**Kick-off: hand-pushed ultrasonic inspection trolley for both rails**

Track inspection crews need to search both rails for internal flaws in one walk, on lines too short for an inspection train. We will build about 10 trolleys a year.

**Track**
- Gauge 1,435 mm, widened to 1,450 mm in curves. Rail head 69 mm wide, rail height 140 to 190 mm.
- Wheels to EN 15313: 1,360 mm back to back, flanges 27.5 mm high.
- The trolley must not short the track circuit.
- It must pass points and crossings, and survive loose stones and filled flangeways.

**Inspection**
- Walking pace, 1 m/s.
- Beams at 0°, 37° and 70° in the steel. The angled beams look both ways along each rail.
- The operator can set the beams off the rail's middle by 12 mm and tilt them by 8°, each way.
- One distance step every 1.5 mm or finer.
- 20 kg payload: coupling water with its container. The water lasts 1.5 hours.

**Power and electronics**
- 12 V supply, 40 W including a laptop, for an 8-hour shift.
- Electronics on standard 19-inch panels, in a housing to IP43.

**Handling**
- At most 90 kg without liquids, so that four people can lift it off the track.
- At most 1,500 mm long, for the van.
- The operator walks on the sleepers and may lean on the handle with 250 N.
- Parked, it holds on a grade of 1 in 30.
- EN 13977 applies, including a brake that sets itself when the handle is let go.

**Making**
We have sawing, turning, milling, welding and assembly in house. Regular suppliers cover sheet metal, castings, mouldings, extrusions, gears, springs, coating and circuit boards.

The designer's answer:

**What the track and the walk demand**

With liquids the trolley weighs about 100 kg: 77 dry, 19 of water and 5 in the probes. On uneven track it can rock onto two diagonal wheels, so I size each wheel for 500 N. The other hard cases are 250 N at one end of the handle, a probe dropped off the rail, and a guide striking a stone.

**Getting sound into the rail**

1. **Liquid-filled wheel probes, not sliding shoes.** Nineteen litres in 1.5 hours is 3.5 ml/s for both rails. A shoe that leaves a film 30 mm wide and 0.2 mm thick at 1 m/s uses 6 ml/s on each rail. A rolling tyre only needs a wetted rail, so a 0.8 mm jet of about 1 ml/s leads each pair.

2. **Two probes on each rail, three transducers in each.** In each, the 70° and 37° beams look opposite ways. The second probe is turned round, so the pair covers both angles in both directions. With sound at 1,600 m/s in the liquid and 3,230 m/s as shear waves in steel, 70° and 37° need seats at 27.7° and 17.3°. The straight beam runs about 53 mm to the rail top. Its repeat echo appears at 53 × 5,950 / 1,600 = 197 mm, below the foot of a 190 mm rail.

3. **Probes between the wheels.** The pair is 310 mm apart, with 165 mm tyres. Placed ahead of the wheels it would add about 475 mm to a length of 1,302 mm. To stay within 1,500 mm, the wheelbase would have to shrink from 920 to 643 mm, and a dip under one wheel would then pitch the beams more.

**Keeping the probes over a rail that wanders**

4. **Each pair floats on its own rail.** At 1,450 mm gauge, with one flange touching, the far rail lies 20 mm off its nominal place. A probe fixed to the frame would miss the web. Each carriage therefore runs across the track on two miniature linear guides, with 33 mm of float. A spring gives 58 N latched in and 41 N fully out. The steepest cant takes about 15 N, so the rollers stay on the gauge face.

5. **Sprung guide legs.** A rigid roller arm would lift the trolley or break on a stone. Each acetal roller and its ramped shoe stand on a 12 mm rod that yields upward. The worst knock is estimated at 95 N along the track, or 23 N m at the guide block, against a rating of 36.

6. **Offset by screw, tilt by clamp.** An M8 screw shifts the beam ±15 mm from the rollers. Against 80 N its thread needs 80 × 3.6 mm × tan 14° = 0.07 N m and its collar about as much again, which is finger effort, and it locks itself. Each fork tilts ±10° and is clamped by one M8 screw. Its axis stands about 180 mm above the rail, so 8° of tilt carries the beam 180 × tan 8° = 25 mm sideways at the rail top. The shift can take back 15 mm of that.

7. **Sprung lift.** Two springs of 9.4 N each and 34 N of weight press a probe down with 53 N. Raised, it clears the rail by 32.5 mm. Off the rail, rubber buffers catch it. I estimate 2 kN, still to be tested.

**Carrying it without joining the rails electrically**

8. **Acetal tyres on aluminium hubs.** The ring under the tread alone, 180 mm outside, 160 mm inside and 104 mm long, weighs 4.4 kg in steel against 0.8 kg in acetal. Four would add 14 kg and go 1 kg over the mass limit. Acetal also insulates.

9. **Fixed stub axles.** 500 N at 212 mm from the carrier is 106 N m. On a 20 mm axle that gives 135 MPa, and more over a rail joint, so the axles are tempered 420 stainless steel.

10. **A bolted frame of 40 mm T-slot profile.** A welded frame would need a fixture and straightening for ten a year. Dowelled side plates hold the axles square.

11. **Handle 700 mm above the rail.** That is 840 to 890 mm above the sleepers. The full 250 N, pushed level on one strut, gives 250 × 0.53 = 133 N m at its clamp, or about 55 MPa in 30 mm profile. In the middle of the bar it gives 250 × 850 / 4 = 53 N m, or 46 MPa.

12. **Distance from a running wheel.** A 250-pulse encoder driven directly would step 565 / 250 = 2.3 mm. Gearing it 80 to 40 gives 1.13 mm.

13. **Parking pins in both rear wheels.** On 1 in 30 the pull is 981 / 30 = 33 N. With an estimated 40% of the weight on the rear wheels and friction of 0.1, two hold 39 N. One would slip.

**Dry electronics and a full shift**

14. A 19-inch cabinet stands on rubber mounts. It holds one supply board, two pulser boards, a digitiser and the laptop's converter. Lips, gaskets and sealant keep rain out.

15. The battery holds 12.8 V × 40 Ah = 512 Wh, against 40 × 8 = 320 Wh. One of 30 Ah holds 384 Wh and would fall short once it had lost a sixth of its capacity. This one can lose a third.

16. Probe leads loop over the beams with slack for lift, float, shift and tilt. Water falls from the canister through a three-way cock to the leading jets.

**Making ten a year**

- Frame members, struts and posts: 6063 profile, sawn, then drilled or tapped.
- Carriers, end plates, guide arms, sliders and forks: 6061, milled. Shapes stay open to the cutter, and holes that must line up are made in a jig or in one set-up.
- Hubs, cheeks, axles, screws and bushes: turned.
- Side plates, decks, covers, door and rack: laser-cut, and bent where needed, with relief slots at the cover bends.
- Tyres, rollers and shoes: acetal, turned or milled.
- Water tubes: stainless steel, bent.
- Springs and circuit boards: made to our drawings by suppliers.
- Bought: bearings, linear guides, ball bushes, plungers, probe tyres, transducers, encoder, battery and box, canister, cock, connectors, digitiser, laptop, straps and rain hood.

**Putting it together and keeping it running**

1. Load the slot nuts and join the frame on a flat table.
2. Fit side plates, axle carriers and end plates on their dowels, then the ties.
3. Build the guide legs into their followers and hang these from the guide blocks.
4. Fit axles, encoder, parking arms and wheels, then water tubes, handle, decks and shift screws. The rear tubes stand 2.5 mm inside the path of the flanges, so they go on after the wheels and come off before them.
5. Pot each probe's leads in its axle, close the probe, then fill and bleed it.
6. Hang the probes under their beams and screw the beams to the saddles.
7. Fit cabinet, battery, canister, leads and hoses. Glue the laptop's strap to the cabinet's top and buckle it round the laptop.
8. Check gauge, insulation and distance, and calibrate on a rail with known flaws.

A probe changes by one plug and four M4 screws. Circlips keep it shut against the fill's 200 N, so a filled spare can be stored.

**Verdict against the brief**

| Target | Verdict |
|---|---|
| Gauge to 1,450 mm | Met: follows to 1,455 with either flange touching |
| 1,360 mm back to back | Met: 2 × 680 mm from the middle of the track |
| Flange 27.5 mm | Met: 180 + 2 × 27.5 = 235 mm across; 20 mm would guard less against climbing. The flanges clear the rear water tubes by 4 mm and their clips by 3 mm, and the hose unions stay 6 mm inward of them with the carriage fully out |
| Track circuit | Insulated by the tyres; to be tested |
| Points, stones, flangeways | Probes and guides latch up; knocks to be tested |
| Walking pace, 1 m/s | To be tested with the coupling film |
| Beams 0°, 37°, 70°, both ways | To be tested on a calibration rail; the seats are cut for these angles |
| Rails to 190 mm | To be tested: repeat echo at 197 mm, a margin that 2 mm more flattening of the tyre would use up |
| Offset 12 mm, tilt 8° | Met one at a time: 15 mm and 10°. Together missed: at 8° the beam lands at least 10 mm to one side; the shift must reach 25 + 12 = 37 mm each way, with longer screws and guide rails, and 37 − 15 = 22 mm more room between saddles and followers and between the shift nuts and their stands |
| Step 1.5 mm | Met: 1.13 mm |
| 20 kg payload, water for 1.5 hours | Met: 19 litres and a 1 kg canister; about 17 litres lie above the outlet and last 17,000 / 2 = 8,500 s |
| 8 hours at 40 W | Met: 12.8 hours with a new battery, 8.5 once it has lost a third of its capacity. Cold takes more, and how much has still to be worked out |
| 19-inch panels | Met: 482.6 mm wide on holes 465 mm apart, 7 units high |
| IP43 | To be tested; covers the cabinet only. The laptop outside it is not protected to IP43 yet |
| 90 kg | 77 kg estimated without the brakes and the longer shift; to be weighed with them. Four people lift 77 / 4 = 19 kg each; where they take hold has still to be fixed |
| 1,500 mm long | Met: 1,302 mm |
| 250 N on the handle | To be tested: 55 MPa in the strut and 46 MPa in the bar, but the grip of the clamp at the strut's foot under 133 N m is not proven |
| Parking on 1 in 30 | To be tested: little margin on a wet rail |
| Self-setting brake, EN 13977 | Missed; the standard's other clauses must be checked one by one before release |

The missing brake is the most serious gap. I kept the handle free of a bail and cables, so nothing stops the trolley when it is let go. An operating rule would not either: it needs spring-applied brakes on all four wheels, held off by a bail on the handle. At friction 0.1 they hold 981 × 0.1 = 98 N with the probes up, and (981 − 4 × 53) × 0.1 = 77 N with them down, against the 33 N pull, which also gives parking its margin, at the cost of cables and weight. Their shoes and springs, the bail and the cable runs have still to be worked out.

Other trade-offs:
- The channels fire in turn, so each one repeats only every 6.8 mm if both rails fire together, or 13.6 mm if all twelve take turns. The buyer must say whether the 1.5 mm applies to each beam; if so, the sequencer must fire every channel within one step.
- The laptop stands in the open on tacky pads. With these alone a knock could drop its 3.5 kg on someone's foot, so a 15 mm strap runs round its base, between touch pad and keys, and is glued to the cabinet's top along the 346 mm under the laptop. A knock can peel the glue from one end, so this bond is still to be tested. In rain a loose hood of clear film goes over the laptop. It is open toward the operator, so wind can still drive rain in: it must close on that side too, or the laptop itself must be rated IP43.

The model below still lacks the brakes, the longer shift and the rain hood. All three must be in it before a trolley is released.

design.py (build123d, millimetres) builds the pieces and their assembly, and ends with product, the parts list, where each made piece names the folder of its shop programs. Its other words: bodies: what moves as one, the first standing still; joins: how the copies of a body hold; joints: a tree, each at 0 in the pose drawn; stops: copies that meet at the end of a range; couples: gears, screws, belts and cables; rolls: how it runs on the floor; springs: their two ends; cables: drawn only; order: each copy with the way it comes from, and how far; show: about six seconds of the product at work; along: threaded on before the wire is fixed; carries: the load of its use; yearly: how many are made in a year; spec: the ratings, loads, sizes and flows of such a product; drives: what moves each axis; tools: tool points with their payload. Part 1 of 5:

FILE: design.py
"""Hand-pushed ultrasonic inspection trolley for both rails of a standard-gauge track.

x runs along the track from the rear axle, away from the handle; z is the height over a plane 20 under the rail top; the finished trolley is raised from there to stand on its flanges.
A size that ends in _V is a distance outward from the middle of the track. The carriages are latched in, and the four wheel probes and the guide legs latched up, clear of the rails.
Threads in metal that are not undone in use are locked with medium threadlocker.
Cut edges that a hand meets are broken 0.3 or tumbled before the coat; the breaks are not drawn.
"""
import math
from collections import namedtuple
from functools import cache

from build123d import *


SIDES = (-1, 1)  # right rail, left rail
ENDS = (-1, 1)  # rear, front
X, Y, Z = Vector(1, 0, 0), Vector(0, 1, 0), Vector(0, 0, 1)
BASE = (Align.CENTER, Align.CENTER, Align.MIN)
LEAD_IN = 0.5

# ---------------------------------------------------------------- threads, holes and shared features
PITCH = {3: 0.5, 4: 0.7, 5: 0.8, 6: 1, 8: 1.25, 10: 1.5, 12: 1.75}
TAP_DRILL = {3: 2.5, 4: 3.3, 5: 4.2, 6: 5, 8: 6.8, 10: 8.5}
CLEARANCE = {3: 3.4, 4: 4.5, 5: 5.5, 6: 6.6, 8: 9}
COUNTERBORE = {3: 6, 4: 8, 5: 10, 6: 11, 8: 14}
SUNK_HEAD = 2.24  # ISO 10642 head, in diameters

DOWEL_D, DOWEL_L, DOWEL_SEAT = 5, 16, 11.5
PLUNGER_M, PLUNGER_THREAD_L, PIN_D, PIN_STROKE, LATCH_NECK_D = 10, 16, 6, 6, 6  # an indexing plunger, whose pin drops into the neck of a rod
PLUNGER_REACH = PLUNGER_THREAD_L + PIN_STROKE + LATCH_NECK_D / 2

# kind: drill, ream, dowel (reamed blind), tap (blind), tap through, or tap core (in the core of a profile)
Hole = namedtuple("Hole", "kind d at way depth sunk head", defaults=(0, 0))
Flange = namedtuple("Flange", "start end height")  # stands on the edge from start to end, with the sheet on its left
Circlip = namedtuple("Circlip", "groove thickness back lug eye")  # DIN 471


def drilled(d, at, way, depth):
    return Hole("drill", d, Vector(at), way, depth)


def reamed(d, at, way, depth):
    return Hole("ream", d, Vector(at), way, depth)


def dowelled(at, way):
    return Hole("dowel", DOWEL_D, Vector(at), way, DOWEL_SEAT)


def tapped(m, at, way, depth, kind="tap"):
    return Hole(kind, m, Vector(at), way, depth)


def clear(m, at, way, depth, sunk=0):
    """Clearance hole for a screw, counterbored if sunk."""
    return Hole("drill", CLEARANCE[m], Vector(at), way, depth, sunk, COUNTERBORE[m] if sunk else 0)


def countersunk(m, at, way, depth):
    return Hole("drill", CLEARANCE[m], Vector(at), way, depth, 0, SUNK_HEAD * m)


def tap_drill_depth(hole):
    return hole.depth + 3 * PITCH[hole.d]


def aim(at, way):
    """The place whose z axis starts at a point and looks one way."""
    way = Vector(way).normalized()
    return Plane(origin=at, x_dir=Y if abs(way.X) > 0.99 else X - way * way.X, z_dir=way).location


def polar(r, degrees, z=0):
    return Vector(r * math.cos(math.radians(degrees)), r * math.sin(math.radians(degrees)), z)


def rod(d, at, way, length, mode=Mode.ADD):
    with Locations(aim(at, way)):
        Cylinder(d / 2, length, align=BASE, mode=mode)


def block(x0, x1, y0, y1, z0, z1, mode=Mode.ADD):
    with Locations(((x0 + x1) / 2, (y0 + y1) / 2, (z0 + z1) / 2)):
        Box(abs(x1 - x0), abs(y1 - y0), abs(z1 - z0), mode=mode)


def cut_holes(holes):
    for hole in holes:
        with Locations(aim(hole.at, hole.way)):
            Cylinder(hole.d / 2, hole.depth, align=BASE, mode=Mode.SUBTRACT)
            if hole.kind == "tap":
                Cylinder(TAP_DRILL[hole.d] / 2, tap_drill_depth(hole), align=BASE, mode=Mode.SUBTRACT)
            if hole.kind in ("ream", "dowel"):
                Cone(hole.d / 2 + LEAD_IN, hole.d / 2, LEAD_IN, align=BASE, mode=Mode.SUBTRACT)
            if hole.sunk:
                Cylinder(hole.head / 2, hole.sunk, align=BASE, mode=Mode.SUBTRACT)
            elif hole.head:
                Cone(hole.head / 2, hole.d / 2, (hole.head - hole.d) / 2, align=BASE, mode=Mode.SUBTRACT)


def outline(points, plane=Plane.XY):
    """A closed sketch through points; a third number rounds that corner or, if negative, chamfers it."""
    area = sum(a[0] * b[1] - b[0] * a[1] for a, b in zip(points, points[1:] + points[:1]))
    with BuildSketch(plane) as sketch:
        Polygon(*[p[:2] for p in points[::1 if area > 0 else -1]], align=None)
        for x, y, size in (p for p in points if len(p) == 3):
            corner = sketch.vertices().sort_by_distance((x, y, 0))[0]
            fillet(corner, size) if size > 0 else chamfer(corner, -size)
    return sketch.sketch


def turned(profile):
    """Revolves a profile of (diameter, z, corner) about z."""
    revolve(outline([(d / 2, *rest) for d, *rest in profile], Plane.XZ), axis=Axis.Z)


def cut_necks(necks):
    """Grooves of (diameter, from, to) round a rod on z."""
    for d, z0, z1 in necks:
        revolve(outline([(d / 2, z0), (2 * d, z0), (2 * d, z1), (d / 2, z1)], Plane.XZ), axis=Axis.Z, mode=Mode.SUBTRACT)


def ring(bore, outside, z0, z1, edge=LEAD_IN):
    return [(bore, z0, -edge), (outside, z0, -edge), (outside, z1, -edge), (bore, z1, -edge)]


def rounded(length, width, radius, z=0, at=(0, 0)):
    with BuildSketch(Plane.XY.offset(z)) as sketch:
        with Locations(at):
            RectangleRounded(length, width, radius)
    return sketch.sketch


def fold(flanges, t, r):
    """Bends flanges up from a sheet that lies on z = 0."""
    for start, end, height in flanges:
        along = Vector(end) - Vector(start)
        across = Plane(origin=start, x_dir=along.cross(Z).normalized(), z_dir=-along.normalized())
        leg = [(-1, 0), (r + t, 0, r + t), (r + t, height), (r, height), (r, t, r), (-1, t)]
        extrude(outline(leg, across), amount=along.length, dir=along.normalized())


# ---------------------------------------------------------------- track and frame
GAUGE, RAIL_HEAD = 1435, 69
RAIL_V = (GAUGE + RAIL_HEAD) / 2
RAIL_TOP = 20
WHEELBASE = 920
PROFILE, STRUT_PROFILE, SMALL_PROFILE = 40, 30, 20
FRAME_Z, FRAME_V = 170, 490
FRAME_TOP, FRAME_UNDER = FRAME_Z + PROFILE / 2, FRAME_Z - PROFILE / 2
FRAME_IN, FRAME_OUT = FRAME_V - PROFILE / 2, FRAME_V + PROFILE / 2
OVERHANG = 60  # end members, beyond the axles
REAR_X, FRONT_X, MID_X = -OVERHANG, WHEELBASE + OVERHANG, 340
MID_SLOTS = (MID_X - PROFILE / 2, MID_X + PROFILE / 2)
BEARER_V = 215
SIDE_LENGTH = FRONT_X - REAR_X - PROFILE
BEARER_LENGTH = FRONT_X - MID_X - 1.5 * PROFILE

# T-slot profile of series 40 and 30 (slot 8, core for M8) and series 20 (slot 5, core for M5)
Slot = namedtuple("Slot", "mouth lip width shoulder depth floor thread corner")
SLOTS = {PROFILE: Slot(8.2, 2.5, 21, 8, 13.2, 10.6, 8, 2.5), STRUT_PROFILE: Slot(8.2, 2.2, 16.5, 5, 9, 8.5, 8, 2),
         SMALL_PROFILE: Slot(5.2, 1.8, 11, 3.3, 6, 5.6, 5, 1.5)}
CORNER_VOID, CORNER_VOID_AT = 6, 15.2
CORE_THREAD = 27
HEAD_SUNK = SLOTS[PROFILE].depth


@cache
def slot_section(cell, cells=1):
    """Section of a profile of one or two cells, side by side in x."""
    s, half = SLOTS[cell], cell / 2
    side = [(s.mouth / 2, -1), (s.mouth / 2, s.lip), (s.width / 2, s.lip), (s.width / 2, s.shoulder), (s.floor / 2, s.depth)]
    side = [(x, half - deep) for x, deep in side]
    slot = outline(side + [(-x, y) for x, y in side[::-1]])
    centres = [(k - (cells - 1) / 2) * cell for k in range(cells)]
    with BuildSketch() as section:
        RectangleRounded(cells * cell, cell, s.corner)
        for x, turn in [(x, turn) for x in centres for turn in (0, 180)] + [(centres[0], 90), (centres[-1], 270)]:
            with Locations(Pos(x, 0) * Rot(0, 0, turn)):
                add(slot, mode=Mode.SUBTRACT)
        with Locations([(x, 0) for x in centres]):
            Circle(TAP_DRILL[s.thread] / 2, mode=Mode.SUBTRACT)
        if cell == PROFILE:
            with GridLocations(2 * (centres[-1] + CORNER_VOID_AT), 2 * CORNER_VOID_AT, 2, 2):
                RectangleRounded(CORNER_VOID, CORNER_VOID, 1, mode=Mode.SUBTRACT)
        if cells == 2:
            wall = s.lip * 0.8
            hollow = [(half - s.width / 2 - wall, half - wall), (half - s.width / 2 - wall, half - s.shoulder + 1), (s.depth, s.floor / 2 - 1.3)]
            hollow += [(x, -y) for x, y in hollow[::-1]]
            add(outline(hollow + [(-x, -y) for x, y in hollow]), mode=Mode.SUBTRACT)
    return section.sketch


def core_threads(length, cell=PROFILE, cores=(0,), depth=CORE_THREAD):
    return [tapped(SLOTS[cell].thread, (x, 0, e * length / 2), -e * Z, depth, "tap core") for e in ENDS for x in cores]


def profile_bar(length, holes, cell=PROFILE, cells=1):
    """A length of profile along z, about its middle."""
    with BuildPart() as bar:
        extrude(slot_section(cell, cells), amount=length / 2, both=True)
        cut_holes(holes)
    return bar.part


def cross_screws(places, width=PROFILE):
    return [clear(8, (width / 2, 0, z), -X, width, width - PROFILE + HEAD_SUNK) for z in places]


REAR_MEMBER_HOLES = cross_screws([s * FRAME_V for s in SIDES])
FRONT_MEMBER_HOLES = REAR_MEMBER_HOLES + cross_screws([s * BEARER_V for s in SIDES])
SIDE_BEAM_HOLES = cross_screws([x - WHEELBASE / 2 for x in MID_SLOTS])
MID_MEMBER_HOLES = [hole._replace(head=16) for hole in cross_screws([s * BEARER_V for s in SIDES], 2 * PROFILE)]
SIDE_BEAM_THREADS = core_threads(SIDE_LENGTH)
MID_MEMBER_THREADS = core_threads(2 * FRAME_IN, cores=(-PROFILE / 2, PROFILE / 2))
BEARER_THREADS = core_threads(BEARER_LENGTH)


def make_rear_member():
    return profile_bar(2 * FRAME_OUT, REAR_MEMBER_HOLES)


def make_front_member():
    return profile_bar(2 * FRAME_OUT, FRONT_MEMBER_HOLES)


def make_side_beam():
    return profile_bar(SIDE_LENGTH, SIDE_BEAM_HOLES + SIDE_BEAM_THREADS)


def make_mid_member():
    return profile_bar(2 * FRAME_IN, MID_MEMBER_HOLES + MID_MEMBER_THREADS, cells=2)


def make_deck_bearer():
    return profile_bar(BEARER_LENGTH, BEARER_THREADS)


# Side plate: lies under a side beam and carries the axles, a strut and the probe carriage. Its origin is beside the rear axle.
CARRIAGE_X, END_PLATE_U, PROBE_U = 430, 295, 155
END_PLATE_X = [CARRIAGE_X + e * END_PLATE_U for e in ENDS]
PROBE_X = [CARRIAGE_X + e * PROBE_U for e in ENDS]
PLATE_T, PLATE_IN_V = 5, 360
PLATE_UNDER = FRAME_UNDER - PLATE_T
HANGER_SCREWS_V, HANGER_DOWELS_V = (415, 452), (434, 500)  # the dowels hold each axle square to the track
FOOT_SCREW_V, FOOT_DOWELS_V = 375, (410, 465)
PLATE_MEMBER_V, PLATE_SCREW_SPREAD = (390, 450), 40  # two screws in each cross member take the moment of an overhung wheel
PLATE_WINDOWS, PLATE_WINDOW_V = ((395, 695), (755, 885)), (378, 464)
PLATE_BEAM_X = [x + e * PLATE_SCREW_SPREAD for x in END_PLATE_X for e in ENDS] + [PLATE_SCREW_SPREAD, CARRIAGE_X, WHEELBASE - PLATE_SCREW_SPREAD]
PLATE_MEMBER_X = (REAR_X, MID_SLOTS[0], FRONT_X)
on_side_plate = lambda xs, vs: [(x, v - FRAME_V, PLATE_T / 2) for x in xs for v in vs]
SIDE_PLATE_HOLES = [clear(m, at, -Z, PLATE_T) for m, xs, vs in (
    (6, PLATE_BEAM_X + END_PLATE_X, [FRAME_V]), (6, PLATE_MEMBER_X, PLATE_MEMBER_V),
    (8, (0, WHEELBASE), HANGER_SCREWS_V), (6, END_PLATE_X, [FOOT_SCREW_V])) for at in on_side_plate(xs, vs)]
SIDE_PLATE_SEATS = [reamed(DOWEL_D + 0.05, at, -Z, PLATE_T) for at in on_side_plate((0, WHEELBASE), HANGER_DOWELS_V) + on_side_plate(END_PLATE_X, FOOT_DOWELS_V)]


def make_side_plate():
    width, (v0, v1) = FRAME_OUT - PLATE_IN_V, PLATE_WINDOW_V
    with BuildPart() as plate:
        with BuildSketch():
            with Locations((WHEELBASE / 2, PROFILE / 2 - width / 2)):
                RectangleRounded(SIDE_LENGTH + 2 * PROFILE, width, 3)
            for x0, x1 in PLATE_WINDOWS:
                with Locations(((x0 + x1) / 2, (v0 + v1) / 2 - FRAME_V)):
                    RectangleRounded(x1 - x0, v1 - v0, 15, mode=Mode.SUBTRACT)
        extrude(amount=PLATE_T / 2, both=True)
        cut_holes(SIDE_PLATE_HOLES + SIDE_PLATE_SEATS)
    return plate.part


# Deck: one for the battery box and, turned over, one for the water canister. Its origin lies in the middle of its rear edge.
DECK_T, DECK_X0, DECK_LENGTH = 2, 430, 520
DECK_TOP = FRAME_TOP + DECK_T
DECK_IN_V = BEARER_V - PROFILE / 2
DECK_V = (DECK_IN_V + FRAME_OUT) / 2
MOUNT_X = (MID_SLOTS[1], 860)
MOUNT_D, MOUNT_H = 40, 40
BOX_X, BOX_V, BOX_SCREWS = 715, 382, (280, 110)
TANK_X, TANK_V, TANK_L, TANK_W = 635, 370, 330, 170
STRAP_W, STRAP_T = 25, 1.5
TANK_STRAP_X = 630
HOSE_WAY, HOSE_WAY_D = (858, 392), 18
DECK_SCREWS = [(480, BEARER_V), (800, BEARER_V), (480, FRAME_V), (930, FRAME_V)]
HOLD_DOWN_X = 50  # from the middle of the battery box
HOLD_DOWN_BOLTS = [(HOLD_DOWN_X, s * 58) for s in SIDES]
BOX_SCREWS_AT = [(BOX_X + e * BOX_SCREWS[0] / 2, BOX_V + s * BOX_SCREWS[1] / 2) for e in ENDS for s in SIDES]


def make_deck():
    with BuildPart() as deck:
        with BuildSketch():
            with Locations((DECK_LENGTH / 2, 0)):
                RectangleRounded(DECK_LENGTH, FRAME_OUT - DECK_IN_V, 5)
            with Locations((-DECK_X0, -DECK_V)):
                with Locations((MOUNT_X[1], DECK_IN_V)):
                    RectangleRounded(MOUNT_D + 10, 2 * MOUNT_D + 10, 10, mode=Mode.SUBTRACT)
                with Locations([(TANK_STRAP_X, TANK_V + s * (TANK_W + STRAP_T) / 2) for s in SIDES]):
                    SlotOverall(STRAP_W + 6, 5, mode=Mode.SUBTRACT)
                with Locations(DECK_SCREWS + BOX_SCREWS_AT + [(BOX_X + x, BOX_V + y) for x, y in HOLD_DOWN_BOLTS]):
                    Circle(CLEARANCE[6] / 2, mode=Mode.SUBTRACT)
                with Locations(HOSE_WAY):
                    Circle(HOSE_WAY_D / 2, mode=Mode.SUBTRACT)
        extrude(amount=DECK_T / 2, both=True)
    return deck.part


# ---------------------------------------------------------------- handle
BAR_X, BAR_Z, BAR_D, BAR_WALL = -243, 720, 30, 2
STRUT_V, STRUT_LEAN = 440, 30  # lean from upright
STRUT_UP = Vector(-math.sin(math.radians(STRUT_LEAN)), 0, math.cos(math.radians(STRUT_LEAN)))
STRUT_TO_BAR = (BAR_Z - FRAME_UNDER) / STRUT_UP.Z
STRUT_TO_BOLT = PROFILE / 2 / STRUT_UP.Z
STRUT_LENGTH = round(STRUT_TO_BAR + STRUT_PROFILE / 2)
STRUT_FOOT = Vector(BAR_X, 0, BAR_Z) - STRUT_UP * STRUT_TO_BAR
STRUT_BOLT_X = (STRUT_FOOT + STRUT_UP * STRUT_TO_BOLT).X
STRUT_HOLES = [clear(8, (0, STRUT_PROFILE / 2, z), -Y, STRUT_PROFILE) for z in (STRUT_TO_BOLT, STRUT_TO_BAR)]
BLOCK_L, BLOCK_T, BLOCK_BOLTS = 110, 30, (-40, 0, 40)
BLOCK_FLOOR, CHANNEL_W = FRAME_IN - STRUT_V - STRUT_PROFILE / 2, STRUT_PROFILE + 0.1
STRUT_BLOCK_HOLES = [clear(8, (x, 0, BLOCK_T), -Z, BLOCK_T) for x in BLOCK_BOLTS]
PLUG_FLANGE, PLUG_LENGTH, PLUG_D = 2, 25, BAR_D - 2 * BAR_WALL - 0.2
BAR_END_V = STRUT_V - STRUT_PROFILE / 2
BAR_LENGTH = 2 * (BAR_END_V - PLUG_FLANGE)
HANDLE_PLUG = [(8, 0), (BAR_D, 0, -0.3), (BAR_D, PLUG_FLANGE), (PLUG_D, PLUG_FLANGE), (PLUG_D, PLUG_LENGTH, -1), (8, PLUG_LENGTH)]


def make_strut():
    with BuildPart() as strut:
        extrude(Plane.XY.offset(-PROFILE) * slot_section(STRUT_PROFILE), amount=STRUT_LENGTH + PROFILE)
        split(bisect_by=Plane(origin=(0, 0, 0), z_dir=(-STRUT_UP.X, 0, STRUT_UP.Z)))
        cut_holes(STRUT_HOLES)
    return strut.part


def block_plan():
    return rounded(BLOCK_L, PROFILE, 3)


def strut_block(hand):
    """Its slanted channel holds a strut's foot against the side beam; the back lies on z = 0."""
    with BuildPart() as clamp:
        extrude(block_plan(), amount=BLOCK_T)
        with Locations(Pos(0, 0, BLOCK_FLOOR) * Rot(0, 0, STRUT_LEAN)):
            Box(CHANNEL_W, BLOCK_L, BLOCK_T, align=BASE, mode=Mode.SUBTRACT)
        cut_holes(STRUT_BLOCK_HOLES)
        if hand < 0:
            mirror(about=Plane.YZ, mode=Mode.REPLACE)
    return clamp.part


def make_left_strut_block():
    return strut_block(1)


def make_right_strut_block():
    return strut_block(-1)


def make_handle_bar():
    with BuildPart() as bar:
        Cylinder(BAR_D / 2, BAR_LENGTH)
        Cylinder(BAR_D / 2 - BAR_WALL, BAR_LENGTH, mode=Mode.SUBTRACT)
    return bar.part


def make_handle_plug():
    with BuildPart() as plug:
        turned(HANDLE_PLUG)
    return plug.part


# ---------------------------------------------------------------- running wheels: z points outward from the back of the flange
TREAD_D, WHEEL_W, WHEEL_V = 180, 104, 680
FLANGE_H = 27.5
FLANGE_D = TREAD_D + 2 * FLANGE_H
AXLE_Z = RAIL_TOP + TREAD_D / 2
FLANGE_ROOT, FLANGE_TIP = 34.5, 29.7  # EN 15313: 1360 back to back, and 1425.5 over the flanges 10 under the rail top
TYRE_BORE, WEB_T = 160, 8
DISC_T, DISC_HOLES, DISC_HOLE_D, DISC_HOLE_PCD = 6, 6, 20, 116
SPIGOT_D, HUB_FLANGE_D, HUB_FLANGE_T, HUB_WAIST_D, HUB_BORE, HUB_PCD, HUB_SCREWS = 48, 70, 10, 46, 37, 60, 3
HUB_Z0, HUB_Z1 = -2, WHEEL_W - 1
DISC_Z = HUB_Z1 - DISC_T
Bearing = namedtuple("Bearing", "bore land outside width")
WHEEL_BEARING, PROBE_BEARING, ROLLER_BEARING = Bearing(20, 27, 42, 12), Bearing(17, 21.2, 30, 7), Bearing(6, 10.2, 19, 6)  # 6004, 6903, 626
SEAT_0, SEAT_1 = HUB_Z0 + WHEEL_BEARING.width, HUB_Z1 - WHEEL_BEARING.width
PILOT_PLAY, BEARING_GRIP = 0.06, 0.02
HUB_SEAT_D, CHEEK_SEAT_D = WHEEL_BEARING.outside - BEARING_GRIP, PROBE_BEARING.outside - BEARING_GRIP / 2
HUB_PATTERN = [polar(HUB_PCD / 2, 30 + k * 360 / HUB_SCREWS) for k in range(HUB_SCREWS)]
WHEEL_TYRE = [(SPIGOT_D, 0, -LEAD_IN), (FLANGE_D, 0, 10), (FLANGE_D, FLANGE_TIP, 6), (TREAD_D, FLANGE_ROOT, 3), (TREAD_D, WHEEL_W, 3),
              (TYRE_BORE, WHEEL_W, -1), (TYRE_BORE, WEB_T, 3), (SPIGOT_D, WEB_T, -LEAD_IN)]
WHEEL_HUB = [(HUB_SEAT_D, HUB_Z0, -LEAD_IN), (SPIGOT_D - PILOT_PLAY, HUB_Z0, -LEAD_IN), (SPIGOT_D - PILOT_PLAY, WEB_T),
             (HUB_FLANGE_D, WEB_T, -LEAD_IN), (HUB_FLANGE_D, WEB_T + HUB_FLANGE_T), (HUB_WAIST_D, WEB_T + HUB_FLANGE_T),
             (HUB_WAIST_D, DISC_Z - HUB_FLANGE_T), (HUB_FLANGE_D, DISC_Z - HUB_FLANGE_T), (HUB_FLANGE_D, DISC_Z, -LEAD_IN),
             (SPIGOT_D - PILOT_PLAY, DISC_Z), (SPIGOT_D - PILOT_PLAY, HUB_Z1, -LEAD_IN), (HUB_SEAT_D, HUB_Z1, -LEAD_IN),
             (HUB_SEAT_D, SEAT_1), (HUB_BORE, SEAT_1), (HUB_BORE, SEAT_0), (HUB_SEAT_D, SEAT_0)]
WHEEL_DISC = ring(SPIGOT_D, TYRE_BORE - PILOT_PLAY, 0, DISC_T)
PARKING_R, PARKING_HOLES = 70, 12  # a parking pin springs into the next of these holes, which also drain the wheel
WHEEL_TYRE_HOLES = [clear(5, p, Z, WEB_T) for p in HUB_PATTERN]
WHEEL_PARKING_HOLES = [drilled(PIN_D + 2, polar(PARKING_R, k * 360 / PARKING_HOLES), Z, WEB_T) for k in range(PARKING_HOLES)]
WHEEL_HUB_HOLES = [tapped(5, p + Z * z, way, HUB_FLANGE_T, "tap through") for z, way in ((WEB_T, Z), (DISC_Z, -Z)) for p in HUB_PATTERN]
DISC_SCREW_HOLES = [countersunk(5, p + Z * DISC_T, -Z, DISC_T) for p in HUB_PATTERN]
DISC_LIGHT_HOLES = [drilled(DISC_HOLE_D, polar(DISC_HOLE_PCD / 2, k * 360 / DISC_HOLES, DISC_T), -Z, DISC_T) for k in range(DISC_HOLES)]

CARRIER_W, CARRIER_H, CARRIER_V, CARRIER_L, CARRIER_SEAT = 40, 50, 540, 140, 60
TIE_BAR_V = 525
CARRIER_TOP = PLATE_UNDER - AXLE_Z
CARRIER_SIDE = [(0, CARRIER_TOP - CARRIER_H, 3), (0, CARRIER_TOP), (-CARRIER_L, CARRIER_TOP), (-CARRIER_L, CARRIER_TOP - CARRIER_H / 2, 3),
                (-CARRIER_SEAT - 20, CARRIER_TOP - CARRIER_H, 20)]
CARRIER_HOLES = [clear(5, (CARRIER_W / 2, TIE_BAR_V - CARRIER_V, 0), -X, CARRIER_W), reamed(WHEEL_BEARING.bore, (0, 0, 0), -Y, CARRIER_SEAT + 2),
                 *[tapped(8, (0, v - CARRIER_V, CARRIER_TOP), -Z, 18) for v in HANGER_SCREWS_V]]
CARRIER_DOWELS = [dowelled((0, v - CARRIER_V, CARRIER_TOP), -Z) for v in HANGER_DOWELS_V]
AXLE_D, AXLE_THREAD, AXLE_THREAD_L = WHEEL_BEARING.bore - 0.01, 12, 19
AXLE_Z0, AXLE_Z1 = CARRIER_V - CARRIER_SEAT - WHEEL_V, HUB_Z1 - 1
STUB_AXLE = [(0, AXLE_Z0), (AXLE_D, AXLE_Z0, -1), (AXLE_D, AXLE_Z1, -1), (AXLE_THREAD, AXLE_Z1),
             (AXLE_THREAD, AXLE_Z1 + AXLE_THREAD_L, -1.2), (0, AXLE_Z1 + AXLE_THREAD_L)]
PARKING_T, PARKING_Z = 12, -11.5
STUB_AXLE_HOLES = [clear(5, (AXLE_D / 2, 0, z), -X, AXLE_D) for z in (TIE_BAR_V - WHEEL_V, PARKING_Z)]
SLEEVE_D, SLEEVE_BORE = 26, 20.1
AXLE_SLEEVE = ring(SLEEVE_BORE, SLEEVE_D, CARRIER_V - WHEEL_V, HUB_Z0)  # its length sets the flanges to the gauge
AXLE_SLEEVE_HOLES = [clear(5, (SLEEVE_D / 2, 0, PARKING_Z), -X, SLEEVE_D)]
BEARING_SPACER = ring(SLEEVE_BORE, SLEEVE_D, SEAT_0, SEAT_1)
COLLAR_T = 6
AXLE_COLLAR = ring(AXLE_THREAD + 0.5, SLEEVE_D, 0, COLLAR_T)
TIE_BAR_LENGTH = WHEELBASE - CARRIER_W
TIE_BAR_THREADS = core_threads(TIE_BAR_LENGTH, SMALL_PROFILE, depth=18)


def make_wheel_tyre():
    """Acetal, so that the trolley does not short the track circuit."""
    with BuildPart() as tyre:
        turned(WHEEL_TYRE)
        cut_holes(WHEEL_TYRE_HOLES + WHEEL_PARKING_HOLES)
    return tyre.part


def make_wheel_hub():
    with BuildPart() as hub:
        turned(WHEEL_HUB)
        cut_holes(WHEEL_HUB_HOLES)
    return hub.part


def make_wheel_disc():
    with BuildPart() as disc:
        turned(WHEEL_DISC)
        cut_holes(DISC_SCREW_HOLES + DISC_LIGHT_HOLES)
    return disc.part


def make_axle_carrier():
    with BuildPart() as carrier:
        extrude(outline(CARRIER_SIDE, Plane.YZ), amount=CARRIER_W / 2, both=True)
        cut_holes(CARRIER_HOLES + CARRIER_DOWELS)
    return carrier.part


def make_stub_axle():
    """Quenched and tempered, for 190 MPa over a rail joint. Its nut takes 10 N m, which the cross screw in the carrier holds."""
    with BuildPart() as axle:
        turned(STUB_AXLE)
        cut_holes(STUB_AXLE_HOLES)
    return axle.part


def make_axle_sleeve():
    with BuildPart() as sleeve:
        turned(AXLE_SLEEVE)
        cut_holes(AXLE_SLEEVE_HOLES)
    return sleeve.part


def make_bearing_spacer():
    with BuildPart() as spacer:
        turned(BEARING_SPACER)
    return spacer.part


def make_axle_collar():
    with BuildPart() as thrust:
        turned(AXLE_COLLAR)
    return thrust.part


def make_tie_bar():
    return profile_bar(TIE_BAR_LENGTH, TIE_BAR_THREADS, SMALL_PROFILE)


# Parking lock: an arm, pinned to each rear axle, carries a plunger that is set at a standstill.
# With the probes up, the two wheels hold the laden trolley on a grade of 1 in 25 while the treads' friction is 0.1 or more
PARKING_EYE, PARKING_TIP = 20, 12
PARKING_SIDE = [(-PARKING_EYE, -PARKING_EYE, 12), (PARKING_EYE, -PARKING_EYE, 20), (PARKING_R + PARKING_TIP, -PARKING_TIP, 10),
                (PARKING_R + PARKING_TIP, PARKING_TIP, 10), (PARKING_EYE, PARKING_EYE, 20), (-PARKING_EYE, PARKING_EYE, 12)]
PARKING_ARM_HOLES = [reamed(SLEEVE_D + 0.1, (0, 0, PARKING_T / 2), -Z, PARKING_T), tapped(PLUNGER_M, (PARKING_R, 0, PARKING_T / 2), -Z, PARKING_T, "tap through")]
PARKING_CROSS_HOLES = [clear(5, (-PARKING_EYE, 0, 0), X, PARKING_EYE), tapped(5, (SLEEVE_D / 2 - 1, 0, 0), X, 15)]


def make_parking_arm():
    with BuildPart() as arm:
        extrude(outline(PARKING_SIDE), amount=PARKING_T / 2, both=True)
        cut_holes(PARKING_ARM_HOLES + PARKING_CROSS_HOLES)
    return arm.part


# Odometer at the left front wheel: 250 pulses geared 2 to 1 give one shot in 1.13 mm
MODULE, WHEEL_TEETH, PINION_TEETH, GEAR_W, BACKLASH, PRESSURE_ANGLE = 1, 80, 40, 8, 0.15, 20
GEAR_CENTRES = MODULE * (WHEEL_TEETH + PINION_TEETH) / 2
ENCODER_D, ENCODER_L, ENCODER_PILOT, ENCODER_SHAFT, ENCODER_FLAT, ENCODER_PCD = 40, 39, (20, 5), (6, 20), 2.5, 30
PINION_HUB_D, PINION_HUB_L, PINION_Z = 18, 8, -9
BRACKET_T, BRACKET_Z, SLIT_W, CLAMP_LUG, CLAMP_SCREW_Y = 8, -26, 3, (11, -30), -23
WHEEL_GEAR = ring(SPIGOT_D, MODULE * (WHEEL_TEETH + 2), 0, GEAR_W, 0.3)
WHEEL_GEAR_HOLES = [clear(5, p, Z, GEAR_W) for p in HUB_PATTERN]
ENCODER_PINION = [(ENCODER_SHAFT[0], -PINION_HUB_L, -0.3), (PINION_HUB_D, -PINION_HUB_L, -0.3), (PINION_HUB_D, 0), (MODULE * (PINION_TEETH + 2), 0, -0.3),
                  (MODULE * (PINION_TEETH + 2), GEAR_W, -0.3), (ENCODER_SHAFT[0], GEAR_W, -0.3)]
PINION_HOLES = [tapped(3, (PINION_HUB_D / 2, 0, -PINION_HUB_L / 2), -X, (PINION_HUB_D - ENCODER_SHAFT[0]) / 2 + 0.5, "tap through")]
ENCODER_PATTERN = [polar(ENCODER_PCD / 2, 60 + 120 * k) for k in range(3)]
BRACKET_OUTLINE = [(-GEAR_CENTRES - 22, 22, 20), (-GEAR_CENTRES - 22, -22, 20), (-GEAR_CENTRES + 16, -22, 10), (-CLAMP_LUG[0], -15, 4), (-CLAMP_LUG[0], CLAMP_LUG[1], 2),
                   (CLAMP_LUG[0], CLAMP_LUG[1], 2), (CLAMP_LUG[0], -15, 4), (20, -8, 10), (20, 22, 20)]
BRACKET_SCREW_HOLES = [clear(3, p + Vector(-GEAR_CENTRES, 0, BRACKET_T), -Z, BRACKET_T) for p in ENCODER_PATTERN]
BRACKET_HOLES = [*BRACKET_SCREW_HOLES, reamed(SLEEVE_D, (0, 0, BRACKET_T), -Z, BRACKET_T), reamed(ENCODER_PILOT[0], (-GEAR_CENTRES, 0, BRACKET_T), -Z, BRACKET_T)]
BRACKET_CLAMP_HOLES = [clear(4, (CLAMP_LUG[0], CLAMP_SCREW_Y, BRACKET_T / 2), -X, CLAMP_LUG[0]),
                       tapped(4, (-SLIT_W / 2, CLAMP_SCREW_Y, BRACKET_T / 2), -X, CLAMP_LUG[0] - SLIT_W / 2, "tap through")]


def tooth_gaps(teeth):
    """The gaps of an involute spur gear that has a tooth on +x."""
    pitch_r, alpha = MODULE * teeth / 2, math.radians(PRESSURE_ANGLE)
    involute = lambda a: math.tan(a) - a
    half_gap = lambda r: math.degrees((math.pi * MODULE + 2 * BACKLASH) / (4 * pitch_r) - involute(alpha) + involute(math.acos(min(pitch_r * math.cos(alpha) / r, 1))))
    radii = (pitch_r - 1.25 * MODULE, pitch_r, pitch_r + 1.05 * MODULE)
    with BuildSketch() as gap:
        with BuildLine():
            flanks = [ThreePointArc([polar(r, s * half_gap(r)) for r in radii]) for s in SIDES]
            Line(flanks[0] @ 0, flanks[1] @ 0)
            Line(flanks[0] @ 1, flanks[1] @ 1)
        make_face()
    with BuildSketch() as gaps:
        with PolarLocations(0, teeth, start_angle=180 / teeth):
            add(gap.sketch)
    return gaps.sketch


def make_wheel_gear():
    with BuildPart() as gear:
        turned(WHEEL_GEAR)
        extrude(tooth_gaps(WHEEL_TEETH), amount=GEAR_W, dir=Z, mode=Mode.SUBTRACT)
        cut_holes(WHEEL_GEAR_HOLES)
    return gear.part


def make_encoder_pinion():
    with BuildPart() as pinion:
        turned(ENCODER_PINION)
        extrude(tooth_gaps(PINION_TEETH), amount=GEAR_W, dir=Z, mode=Mode.SUBTRACT)
        cut_holes(PINION_HOLES)
    return pinion.part


def make_encoder_bracket():
    with BuildPart() as bracket:
        extrude(outline(BRACKET_OUTLINE), amount=BRACKET_T)
        block(-SLIT_W / 2, SLIT_W / 2, CLAMP_LUG[1], 0, 0, BRACKET_T, Mode.SUBTRACT)
        cut_holes(BRACKET_HOLES + BRACKET_CLAMP_HOLES)
    return bracket.part


# ---------------------------------------------------------------- probe carriage: y points outward from the middle of the rail head
# Each carriage floats across its own rail: a spring presses the rollers of its follower on the gauge face, and the shift screw sets the probes off from these.
# For setting down, points and crossings a plunger latches it in, behind the line of the flanges
LATCHED_IN, FLOAT = 6, (-1, 32)  # it follows a gauge of up to 1455, whichever flange touches
CARRIAGE_V = RAIL_V - LATCHED_IN
SHIFT, LIFT, OVERLIFT, TILT = 15, 41, 2, 10  # a probe meets the rail after 32.5 of the lift, flattens by 3, and can follow a dip of 5
END_PLATE_T, SLIDE_Z, SHIFT_X, SHIFT_Z = 12, 290, 400, 275
GUIDE_RAIL, GUIDE_BLOCK, GUIDE_H, GUIDE_BLOCK_HOLES = (12, 170, 8), (27, 45.4, 10), 13, 20  # miniature linear guide MGN12H
GUIDE_RAIL_Y, GUIDE_RAIL_HOLES, GUIDE_RAIL_SUNK = -10, [25 * (k - 3) for k in range(7)], 4.5
GUIDE_RAIL_SCREWS = GUIDE_RAIL_HOLES[:3] + GUIDE_RAIL_HOLES[-2:]  # the beam's block stands over the other two
SADDLE_W, SADDLE_T, SADDLE_Y = 30, 10, (-26, 106)
BEAM, BEAM_WALL, BEAM_CORNER, BEAM_LENGTH, BEAM_SCREW_Y = 50, 3, 1, 660, 16
BEAM_UNDER = SLIDE_Z + GUIDE_H + SADDLE_T
BEAM_TOP = BEAM_UNDER + BEAM
LEG_Y, LEG_Z, HEAD_Y, HEAD_Z = (-24, 36), 80, (-112, 83), (203, 225, 245)
BRACE_Y = (-222, -193, -90)
# An end plate's foot is bolted through to the side beam. A cross tie joins the two front feet, where the side plates span furthest
FOOT_H, FOOT_NECK, FOOT_Y = 36, 22, [v - RAIL_V for v in (365, 500, 512)]
CROSS_TIE, CROSS_TIE_SCREWS_V, CROSS_TIE_Z = (8, 920, 35), (392, 447), PLATE_UNDER - FOOT_H / 2
STOP_Y, STOP_Z, SHOULDER_D, SHOULDER_L, SHOULDER_THREAD_L = -50, 260, 8, 25, 11  # ISO 7379; it stops the float in a slot of the guide arm

END_PLATE_SIDE = [(y, z - SLIDE_Z, *corner) for y, z, *corner in (
    (HEAD_Y[0], SLIDE_Z, 3), (HEAD_Y[1], SLIDE_Z, 3), (HEAD_Y[1], HEAD_Z[2], 8), (LEG_Y[1], HEAD_Z[1], 20), (LEG_Y[1], LEG_Z, 8), (LEG_Y[0], LEG_Z, 8),
    (LEG_Y[0], HEAD_Z[0], 20), (BRACE_Y[2], HEAD_Z[0], 20), (BRACE_Y[1], PLATE_UNDER - FOOT_NECK, 20), (FOOT_Y[2], PLATE_UNDER - FOOT_NECK, 8),
    (FOOT_Y[1], PLATE_UNDER - FOOT_H, 3), (FOOT_Y[0], PLATE_UNDER - FOOT_H, 3), (FOOT_Y[0], PLATE_UNDER), (BRACE_Y[0], PLATE_UNDER, 15), (HEAD_Y[0], HEAD_Z[1] + 6, 10))]
on_end_plate = lambda m, y, z: tapped(m, (END_PLATE_T / 2, y, z - SLIDE_Z), -X, END_PLATE_T, "tap through")
on_foot = lambda v: (0, v - RAIL_V, PLATE_UNDER - SLIDE_Z)
END_PLATE_FACE_HOLES = [on_end_plate(6, STOP_Y, STOP_Z), *[on_end_plate(8, v - RAIL_V, CROSS_TIE_Z) for v in CROSS_TIE_SCREWS_V]]
FOOT_DOWELS, FOOT_BOLT_HOLE = [dowelled(on_foot(v), -Z) for v in FOOT_DOWELS_V], clear(6, on_foot(FRAME_V), -Z, FOOT_H)
END_PLATE_EDGE_HOLES = [*[tapped(3, (0, GUIDE_RAIL_Y + y, 0), -Z, 8) for y in GUIDE_RAIL_SCREWS], tapped(6, on_foot(FOOT_SCREW_V), -Z, 14), FOOT_BOLT_HOLE, *FOOT_DOWELS]
CROSS_TIE_HOLES = [clear(8, (-CROSS_TIE[0] / 2, s * v, 0), X, CROSS_TIE[0]) for s in SIDES for v in CROSS_TIE_SCREWS_V]
SADDLE_BLOCK_HOLES = [clear(3, (e * GUIDE_BLOCK_HOLES / 2, s * GUIDE_BLOCK_HOLES / 2, SADDLE_T), -Z, SADDLE_T, 5) for e in ENDS for s in SIDES]
SADDLE_HOLES = SADDLE_BLOCK_HOLES + [tapped(5, (0, s * BEAM_SCREW_Y, SADDLE_T), -Z, SADDLE_T, "tap through") for s in SIDES]

# Follower: two guide arms and the tie beam between them hang from a second block on each guide rail. An arm's origin is at z = 0
FLOAT_BLOCK_Y, ARM_U, ARM_T, ARM_W, ARM_SCREW_Y, ARM_PLATE_W = -62, 22, 12, 30, 12, 40
ARM_X = [x - e * ARM_U for x, e in zip(END_PLATE_X, ENDS)]
ARM_TOP, ARM_END_Z, ARM_HEAD_Y, STOP_SLOT_W = SLIDE_Z + GUIDE_H, 105, (-109, -28), 10
TIE_BEAM_Y, TIE_BEAM_Z, THRUST_SEAT_D = -97, 265, 12
TIE_BEAM_LENGTH = ARM_X[1] - ARM_X[0] - ARM_T
TIE_BEAM_THREADS = core_threads(TIE_BEAM_LENGTH, SMALL_PROFILE, (-SMALL_PROFILE / 2, SMALL_PROFILE / 2), 16)
TIE_BEAM_SEAT = reamed(THRUST_SEAT_D, (SHIFT_Z - TIE_BEAM_Z, SMALL_PROFILE / 2, SHIFT_X - CARRIAGE_X), -Y, SMALL_PROFILE)
ROLLER_D, ROLLER_Z, ROLLER_H, ROLLER_LIP = 28, 5, 12, 2
ROLLER_Y = -(RAIL_HEAD + ROLLER_D) / 2
TUBE_D, TUBE_WALL, TUBE_R, TUBE_START = 10, 2.5, 20, (-120, 150)  # starts so far in that its hose union stays behind the wheel's flange
TUBE_FEEDS, TUBE_BENDS, NOZZLE_THREAD = (115, 36, 40), (45, 72), (6, 6)
CLIP_Y, CLIP_DROP, CLIP_T, CLIP_POST_L = -73, 13, 1, 18
Spring = namedtuple("Spring", "wire outer coils free fitted")

# Guide leg: shoe and roller stand on a sprung rod that slides in two ball bushes, so that it gives way to stones, sills and packed flangeways and never carries the trolley.
# For setting down, points and crossings it is pulled up by its crosshead and caught by a plunger, which stays in its rest position on the run.
# The heights are those of a leg let down
GUIDE_LIFT, GUIDE_ROD_D, GUIDE_ROD_Z, GUIDE_ROD_FLATS = 41, 12, 27, 10
GUIDE_BUSH = (GUIDE_ROD_D, 21, 30)  # LM12UU
HOUSING_W, HOUSING_Y, HOUSING_FLOOR, HOUSING_SCREW_PITCH = 26, (-83, -35), 4, 44
HOUSING_TOP = ARM_END_Z + HOUSING_FLOOR + 2 * GUIDE_BUSH[2]
BUFFER_BORE, BUFFER_D, BUFFER_H = 13, 22, 10
CROSSHEAD_Z, CROSSHEAD_H, CROSSHEAD_SLOT, CROSSHEAD_END_Y, SPRING_PIN = HOUSING_TOP + BUFFER_H, 16, (ARM_T + 0.4, -65), -103, (4, 2.8)
GUIDE_LATCH_X, GUIDE_LATCH_Y, GUIDE_LATCH_D = ARM_T / 2 + PLUNGER_THREAD_L + 1, -91, 8.5
CROSSHEAD_MID, ARM_THROAT_Z = CROSSHEAD_Z + CROSSHEAD_H / 2, CROSSHEAD_Z + CROSSHEAD_H + GUIDE_LIFT + OVERLIFT
# The shoe stands lower than the roller; like a flange it passes a flangeway
SHOE_Y, SHOE_Z, SHOE_TOP, SHOE_BRIDGE, SHOE_X, SHOE_TIP_Z, SHOE_RAMP = (-65.5, -36), 3, 34, 19, (15, 20, 35), 24, 9
GUIDE_SPRING = Spring(1.4, 19, 12, 106, ARM_END_Z - SHOE_TOP - GUIDE_LIFT)  # 18 N let down, 40 N right up; on the ramp that is 23 N m at the float block, which bears 36

ARM_LEG_Y = (ARM_HEAD_Y[0], ARM_HEAD_Y[0] + ARM_W)
GUIDE_ARM_SIDE = [(FLOAT_BLOCK_Y + ARM_PLATE_W / 2, ARM_TOP), (FLOAT_BLOCK_Y - ARM_PLATE_W / 2, ARM_TOP), (ARM_HEAD_Y[0], TIE_BEAM_Z + 25, 6), (ARM_LEG_Y[0], ARM_END_Z, 3),
                  (ARM_LEG_Y[1], ARM_END_Z), (ARM_LEG_Y[1], ARM_THROAT_Z, 7), (ARM_HEAD_Y[1], ARM_THROAT_Z, 3), (ARM_HEAD_Y[1], STOP_Z + 10, 40)]
STOP_SLOT_Y = [STOP_Y + LATCHED_IN - travel + e * (STOP_SLOT_W - SHOULDER_D) / 2 for travel, e in zip(FLOAT, ENDS)]
GUIDE_ARM_FACE_HOLES = [*[clear(5, (ARM_T / 2, TIE_BEAM_Y, TIE_BEAM_Z + e * SMALL_PROFILE / 2), -X, ARM_T) for e in ENDS],
                        drilled(GUIDE_LATCH_D, (ARM_T / 2, GUIDE_LATCH_Y, CROSSHEAD_MID + GUIDE_LIFT + (GUIDE_LATCH_D - PIN_D) / 2), -X, ARM_T)]
HOUSING_SCREWS_Z = [(ARM_END_Z + HOUSING_TOP + e * HOUSING_SCREW_PITCH) / 2 for e in ENDS]
ARM_LEG_HOLES = [clear(5, (0, ARM_LEG_Y[0], z), Y, ARM_W) for z in HOUSING_SCREWS_Z]
GUIDE_ARM_END_HOLES = [tapped(5, (0, FLOAT_BLOCK_Y + s * ARM_SCREW_Y, ARM_TOP), -Z, 12) for s in SIDES]
ARM_PLATE_X = (-SADDLE_W / 2, ARM_U + ARM_T / 2)
ARM_SCREW_HOLES = [clear(5, (ARM_U, s * ARM_SCREW_Y, SADDLE_T), -Z, SADDLE_T) for s in SIDES]
HOUSING_GROOVE_W = ARM_T + 0.1
HOUSING_BORES = [reamed(GUIDE_BUSH[1] + 0.03, (0, ROLLER_Y, HOUSING_TOP), -Z, 2 * GUIDE_BUSH[2]), drilled(GUIDE_ROD_D + 1, (0, ROLLER_Y, HOUSING_TOP), -Z, HOUSING_TOP - ARM_END_Z)]
HOUSING_THREADS = [tapped(5, (0, ARM_LEG_Y[1], z), Y, 12) for z in HOUSING_SCREWS_Z]
HOUSING_POST_THREADS = [tapped(4, (e * HOUSING_W / 2, CLIP_Y, TUBE_START[1] - CLIP_DROP), -e * X, 11) for e in ENDS]  # one for each hand
GUIDE_ROD_L, GUIDE_ROD_GROUND_D = CROSSHEAD_Z + CROSSHEAD_H - 1 - GUIDE_ROD_Z, GUIDE_ROD_D - 0.04  # under its chrome
GUIDE_ROD = [(0, 0), (GUIDE_ROD_GROUND_D, 0, -LEAD_IN), (GUIDE_ROD_GROUND_D, GUIDE_ROD_L, -LEAD_IN), (0, GUIDE_ROD_L)]
GUIDE_ROD_THREAD, GUIDE_ROD_FLAT_L = tapped(6, (0, 0, 0), Z, 14), SHOE_TOP - GUIDE_ROD_Z + 1
GUIDE_ROD_PIN_HOLE = drilled(SPRING_PIN[0], (GUIDE_ROD_D / 2, 0, CROSSHEAD_MID - GUIDE_ROD_Z), -X, GUIDE_ROD_D)
# The crosshead forks round the arm and keeps the shoe in line; it is turned over for the other hand
CROSSHEAD_PLAN = [(-HOUSING_W / 2, HOUSING_Y[1], 4), (HOUSING_W / 2, HOUSING_Y[1], 4), (HOUSING_W / 2, CROSSHEAD_SLOT[1], 8), (GUIDE_LATCH_X, ARM_LEG_Y[1], 4),
                  (GUIDE_LATCH_X, CROSSHEAD_END_Y, 3), (-HOUSING_W / 2, CROSSHEAD_END_Y, 3)]
CROSSHEAD_BORE = reamed(GUIDE_ROD_D, (0, ROLLER_Y, CROSSHEAD_H / 2), -Z, CROSSHEAD_H)
CROSSHEAD_PIN_HOLE = drilled(SPRING_PIN[0], (HOUSING_W / 2, ROLLER_Y, 0), -X, HOUSING_W)
CROSSHEAD_THREAD = tapped(PLUNGER_M, (GUIDE_LATCH_X, GUIDE_LATCH_Y, 0), -X, GUIDE_LATCH_X - CROSSHEAD_SLOT[0] / 2, "tap through")
ROLLER_SEAT, ROLLER_SEAT_D = ROLLER_H - ROLLER_LIP, ROLLER_BEARING.outside - 0.1
GUIDE_ROLLER = [(ROLLER_SEAT_D, 0, -LEAD_IN), (ROLLER_D, 0, -1), (ROLLER_D, ROLLER_H, -1), (ROLLER_BEARING.outside - 3, ROLLER_H, -LEAD_IN),
                (ROLLER_BEARING.outside - 3, ROLLER_SEAT), (ROLLER_SEAT_D, ROLLER_SEAT)]
# The spacer bears on the rod's end; its collar carries the shoe and keeps the roller on its bearing
SPACER_D, SPACER_SPIGOT_D, SPACER_COLLAR_D = 10, 9.5, 20
SPACER_Z = [z - ROLLER_Z - ROLLER_SEAT for z in (ROLLER_Z + ROLLER_H + 0.5, SHOE_BRIDGE, GUIDE_ROD_Z)]

ROLLER_SPACER = [(6.1, 0, -0.3), (SPACER_D, 0, -0.3), (SPACER_D, SPACER_Z[0]), (SPACER_COLLAR_D, SPACER_Z[0]), (SPACER_COLLAR_D, SPACER_Z[1]),
                 (SPACER_SPIGOT_D, SPACER_Z[1]), (SPACER_SPIGOT_D, SPACER_Z[2], -0.3), (6.1, SPACER_Z[2], -0.3)]
SHOE_HALF = [(SHOE_X[0], SHOE_BRIDGE, 4.5), (SHOE_X[0], SHOE_Z, 1), (SHOE_X[1], SHOE_Z, 5), (SHOE_X[2], SHOE_TIP_Z), (SHOE_X[2], SHOE_TOP, 2)]
SHOE_SIDE = SHOE_HALF + [(-x, *rest) for x, *rest in SHOE_HALF[::-1]]
SHOE_RAMPS = [[(e * SHOE_X[0], y), (e * SHOE_X[2], y - s * SHOE_RAMP), (e * SHOE_X[2], y)] for e in ENDS for s, y in zip(SIDES, SHOE_Y)]
SHOE_SLOT_W, SHOE_HOLE = GUIDE_ROD_FLATS + 0.1, drilled(SPACER_SPIGOT_D + 0.1, (0, ROLLER_Y, GUIDE_ROD_Z), -Z, GUIDE_ROD_Z - SHOE_BRIDGE)


def make_end_plate():
    with BuildPart() as plate:
        extrude(outline(END_PLATE_SIDE, Plane.YZ), amount=END_PLATE_T / 2, both=True)
        cut_holes(END_PLATE_FACE_HOLES + END_PLATE_EDGE_HOLES)
    return plate.part


def make_cross_tie():
    with BuildPart() as tie:
        Box(*CROSS_TIE)
        cut_holes(CROSS_TIE_HOLES)
    return tie.part


def make_tie_beam():
    return profile_bar(TIE_BEAM_LENGTH, [*TIE_BEAM_THREADS, TIE_BEAM_SEAT], SMALL_PROFILE, 2)


def saddle_plan():
    return rounded(SADDLE_W, SADDLE_Y[1] - SADDLE_Y[0], 4, at=(0, sum(SADDLE_Y) / 2))


def make_saddle():
    with BuildPart() as saddle:
        extrude(saddle_plan(), amount=SADDLE_T)
        cut_holes(SADDLE_HOLES)
    return saddle.part


def arm_plate_plan():
    return rounded(ARM_PLATE_X[1] - ARM_PLATE_X[0], ARM_PLATE_W, 3, at=(sum(ARM_PLATE_X) / 2, 0))


def make_arm_plate():
    with BuildPart() as plate:
        extrude(arm_plate_plan(), amount=SADDLE_T)
        cut_holes(SADDLE_BLOCK_HOLES + ARM_SCREW_HOLES)
    return plate.part


def make_guide_arm():
    with BuildPart() as arm:
        with BuildSketch(Plane.YZ):
            add(outline(GUIDE_ARM_SIDE))
            with Locations((sum(STOP_SLOT_Y) / 2, STOP_Z)):
                SlotCenterToCenter(STOP_SLOT_Y[0] - STOP_SLOT_Y[1], STOP_SLOT_W, mode=Mode.SUBTRACT)
        extrude(amount=ARM_T / 2, both=True)
        cut_holes(GUIDE_ARM_FACE_HOLES + GUIDE_ARM_END_HOLES + ARM_LEG_HOLES)
    return arm.part


def housing_plan():
    return rounded(HOUSING_W, HOUSING_Y[1] - HOUSING_Y[0], 3, ARM_END_Z, (0, sum(HOUSING_Y) / 2))


def make_guide_housing():
    """Its groove sits on the edge of the guide arm."""
    with BuildPart() as housing:
        extrude(housing_plan(), amount=HOUSING_TOP - ARM_END_Z)
        block(-HOUSING_GROOVE_W / 2, HOUSING_GROOVE_W / 2, HOUSING_Y[0], ARM_LEG_Y[1], ARM_END_Z, HOUSING_TOP, Mode.SUBTRACT)
        cut_holes(HOUSING_BORES + HOUSING_THREADS + HOUSING_POST_THREADS)
    return housing.part


def make_guide_rod():
    """The flats on its foot key the shoe."""
    with BuildPart() as guide_rod:
        turned(GUIDE_ROD)
        for e in ENDS:
            block(e * GUIDE_ROD_FLATS / 2, e * GUIDE_ROD_D, -GUIDE_ROD_D, GUIDE_ROD_D, 0, GUIDE_ROD_FLAT_L, Mode.SUBTRACT)
        cut_holes([GUIDE_ROD_THREAD, GUIDE_ROD_PIN_HOLE])
    return guide_rod.part


def make_crosshead():
    width, floor = CROSSHEAD_SLOT
    with BuildPart() as crosshead:
        with BuildSketch():
            add(outline(CROSSHEAD_PLAN))
            with Locations((0, CROSSHEAD_END_Y)):
                RectangleRounded(width, 2 * (floor - CROSSHEAD_END_Y), 5, mode=Mode.SUBTRACT)
        extrude(amount=CROSSHEAD_H / 2, both=True)
        cut_holes([CROSSHEAD_BORE, CROSSHEAD_PIN_HOLE, CROSSHEAD_THREAD])
    return crosshead.part


def shoe_side():
    return outline(SHOE_SIDE, Plane.XZ.offset(-SHOE_Y[1]))


def make_guide_shoe():
    with BuildPart() as shoe:
        extrude(shoe_side(), amount=SHOE_Y[1] - SHOE_Y[0], dir=-Y)
        for ramp in SHOE_RAMPS:
            extrude(outline(ramp), amount=SHOE_TIP_Z, dir=Z, mode=Mode.SUBTRACT)
        block(-SHOE_SLOT_W / 2, SHOE_SLOT_W / 2, *SHOE_Y, GUIDE_ROD_Z, SHOE_TOP, Mode.SUBTRACT)
        cut_holes([SHOE_HOLE])
    return shoe.part


def make_guide_roller():
    with BuildPart() as roller:
        turned(GUIDE_ROLLER)
    return roller.part
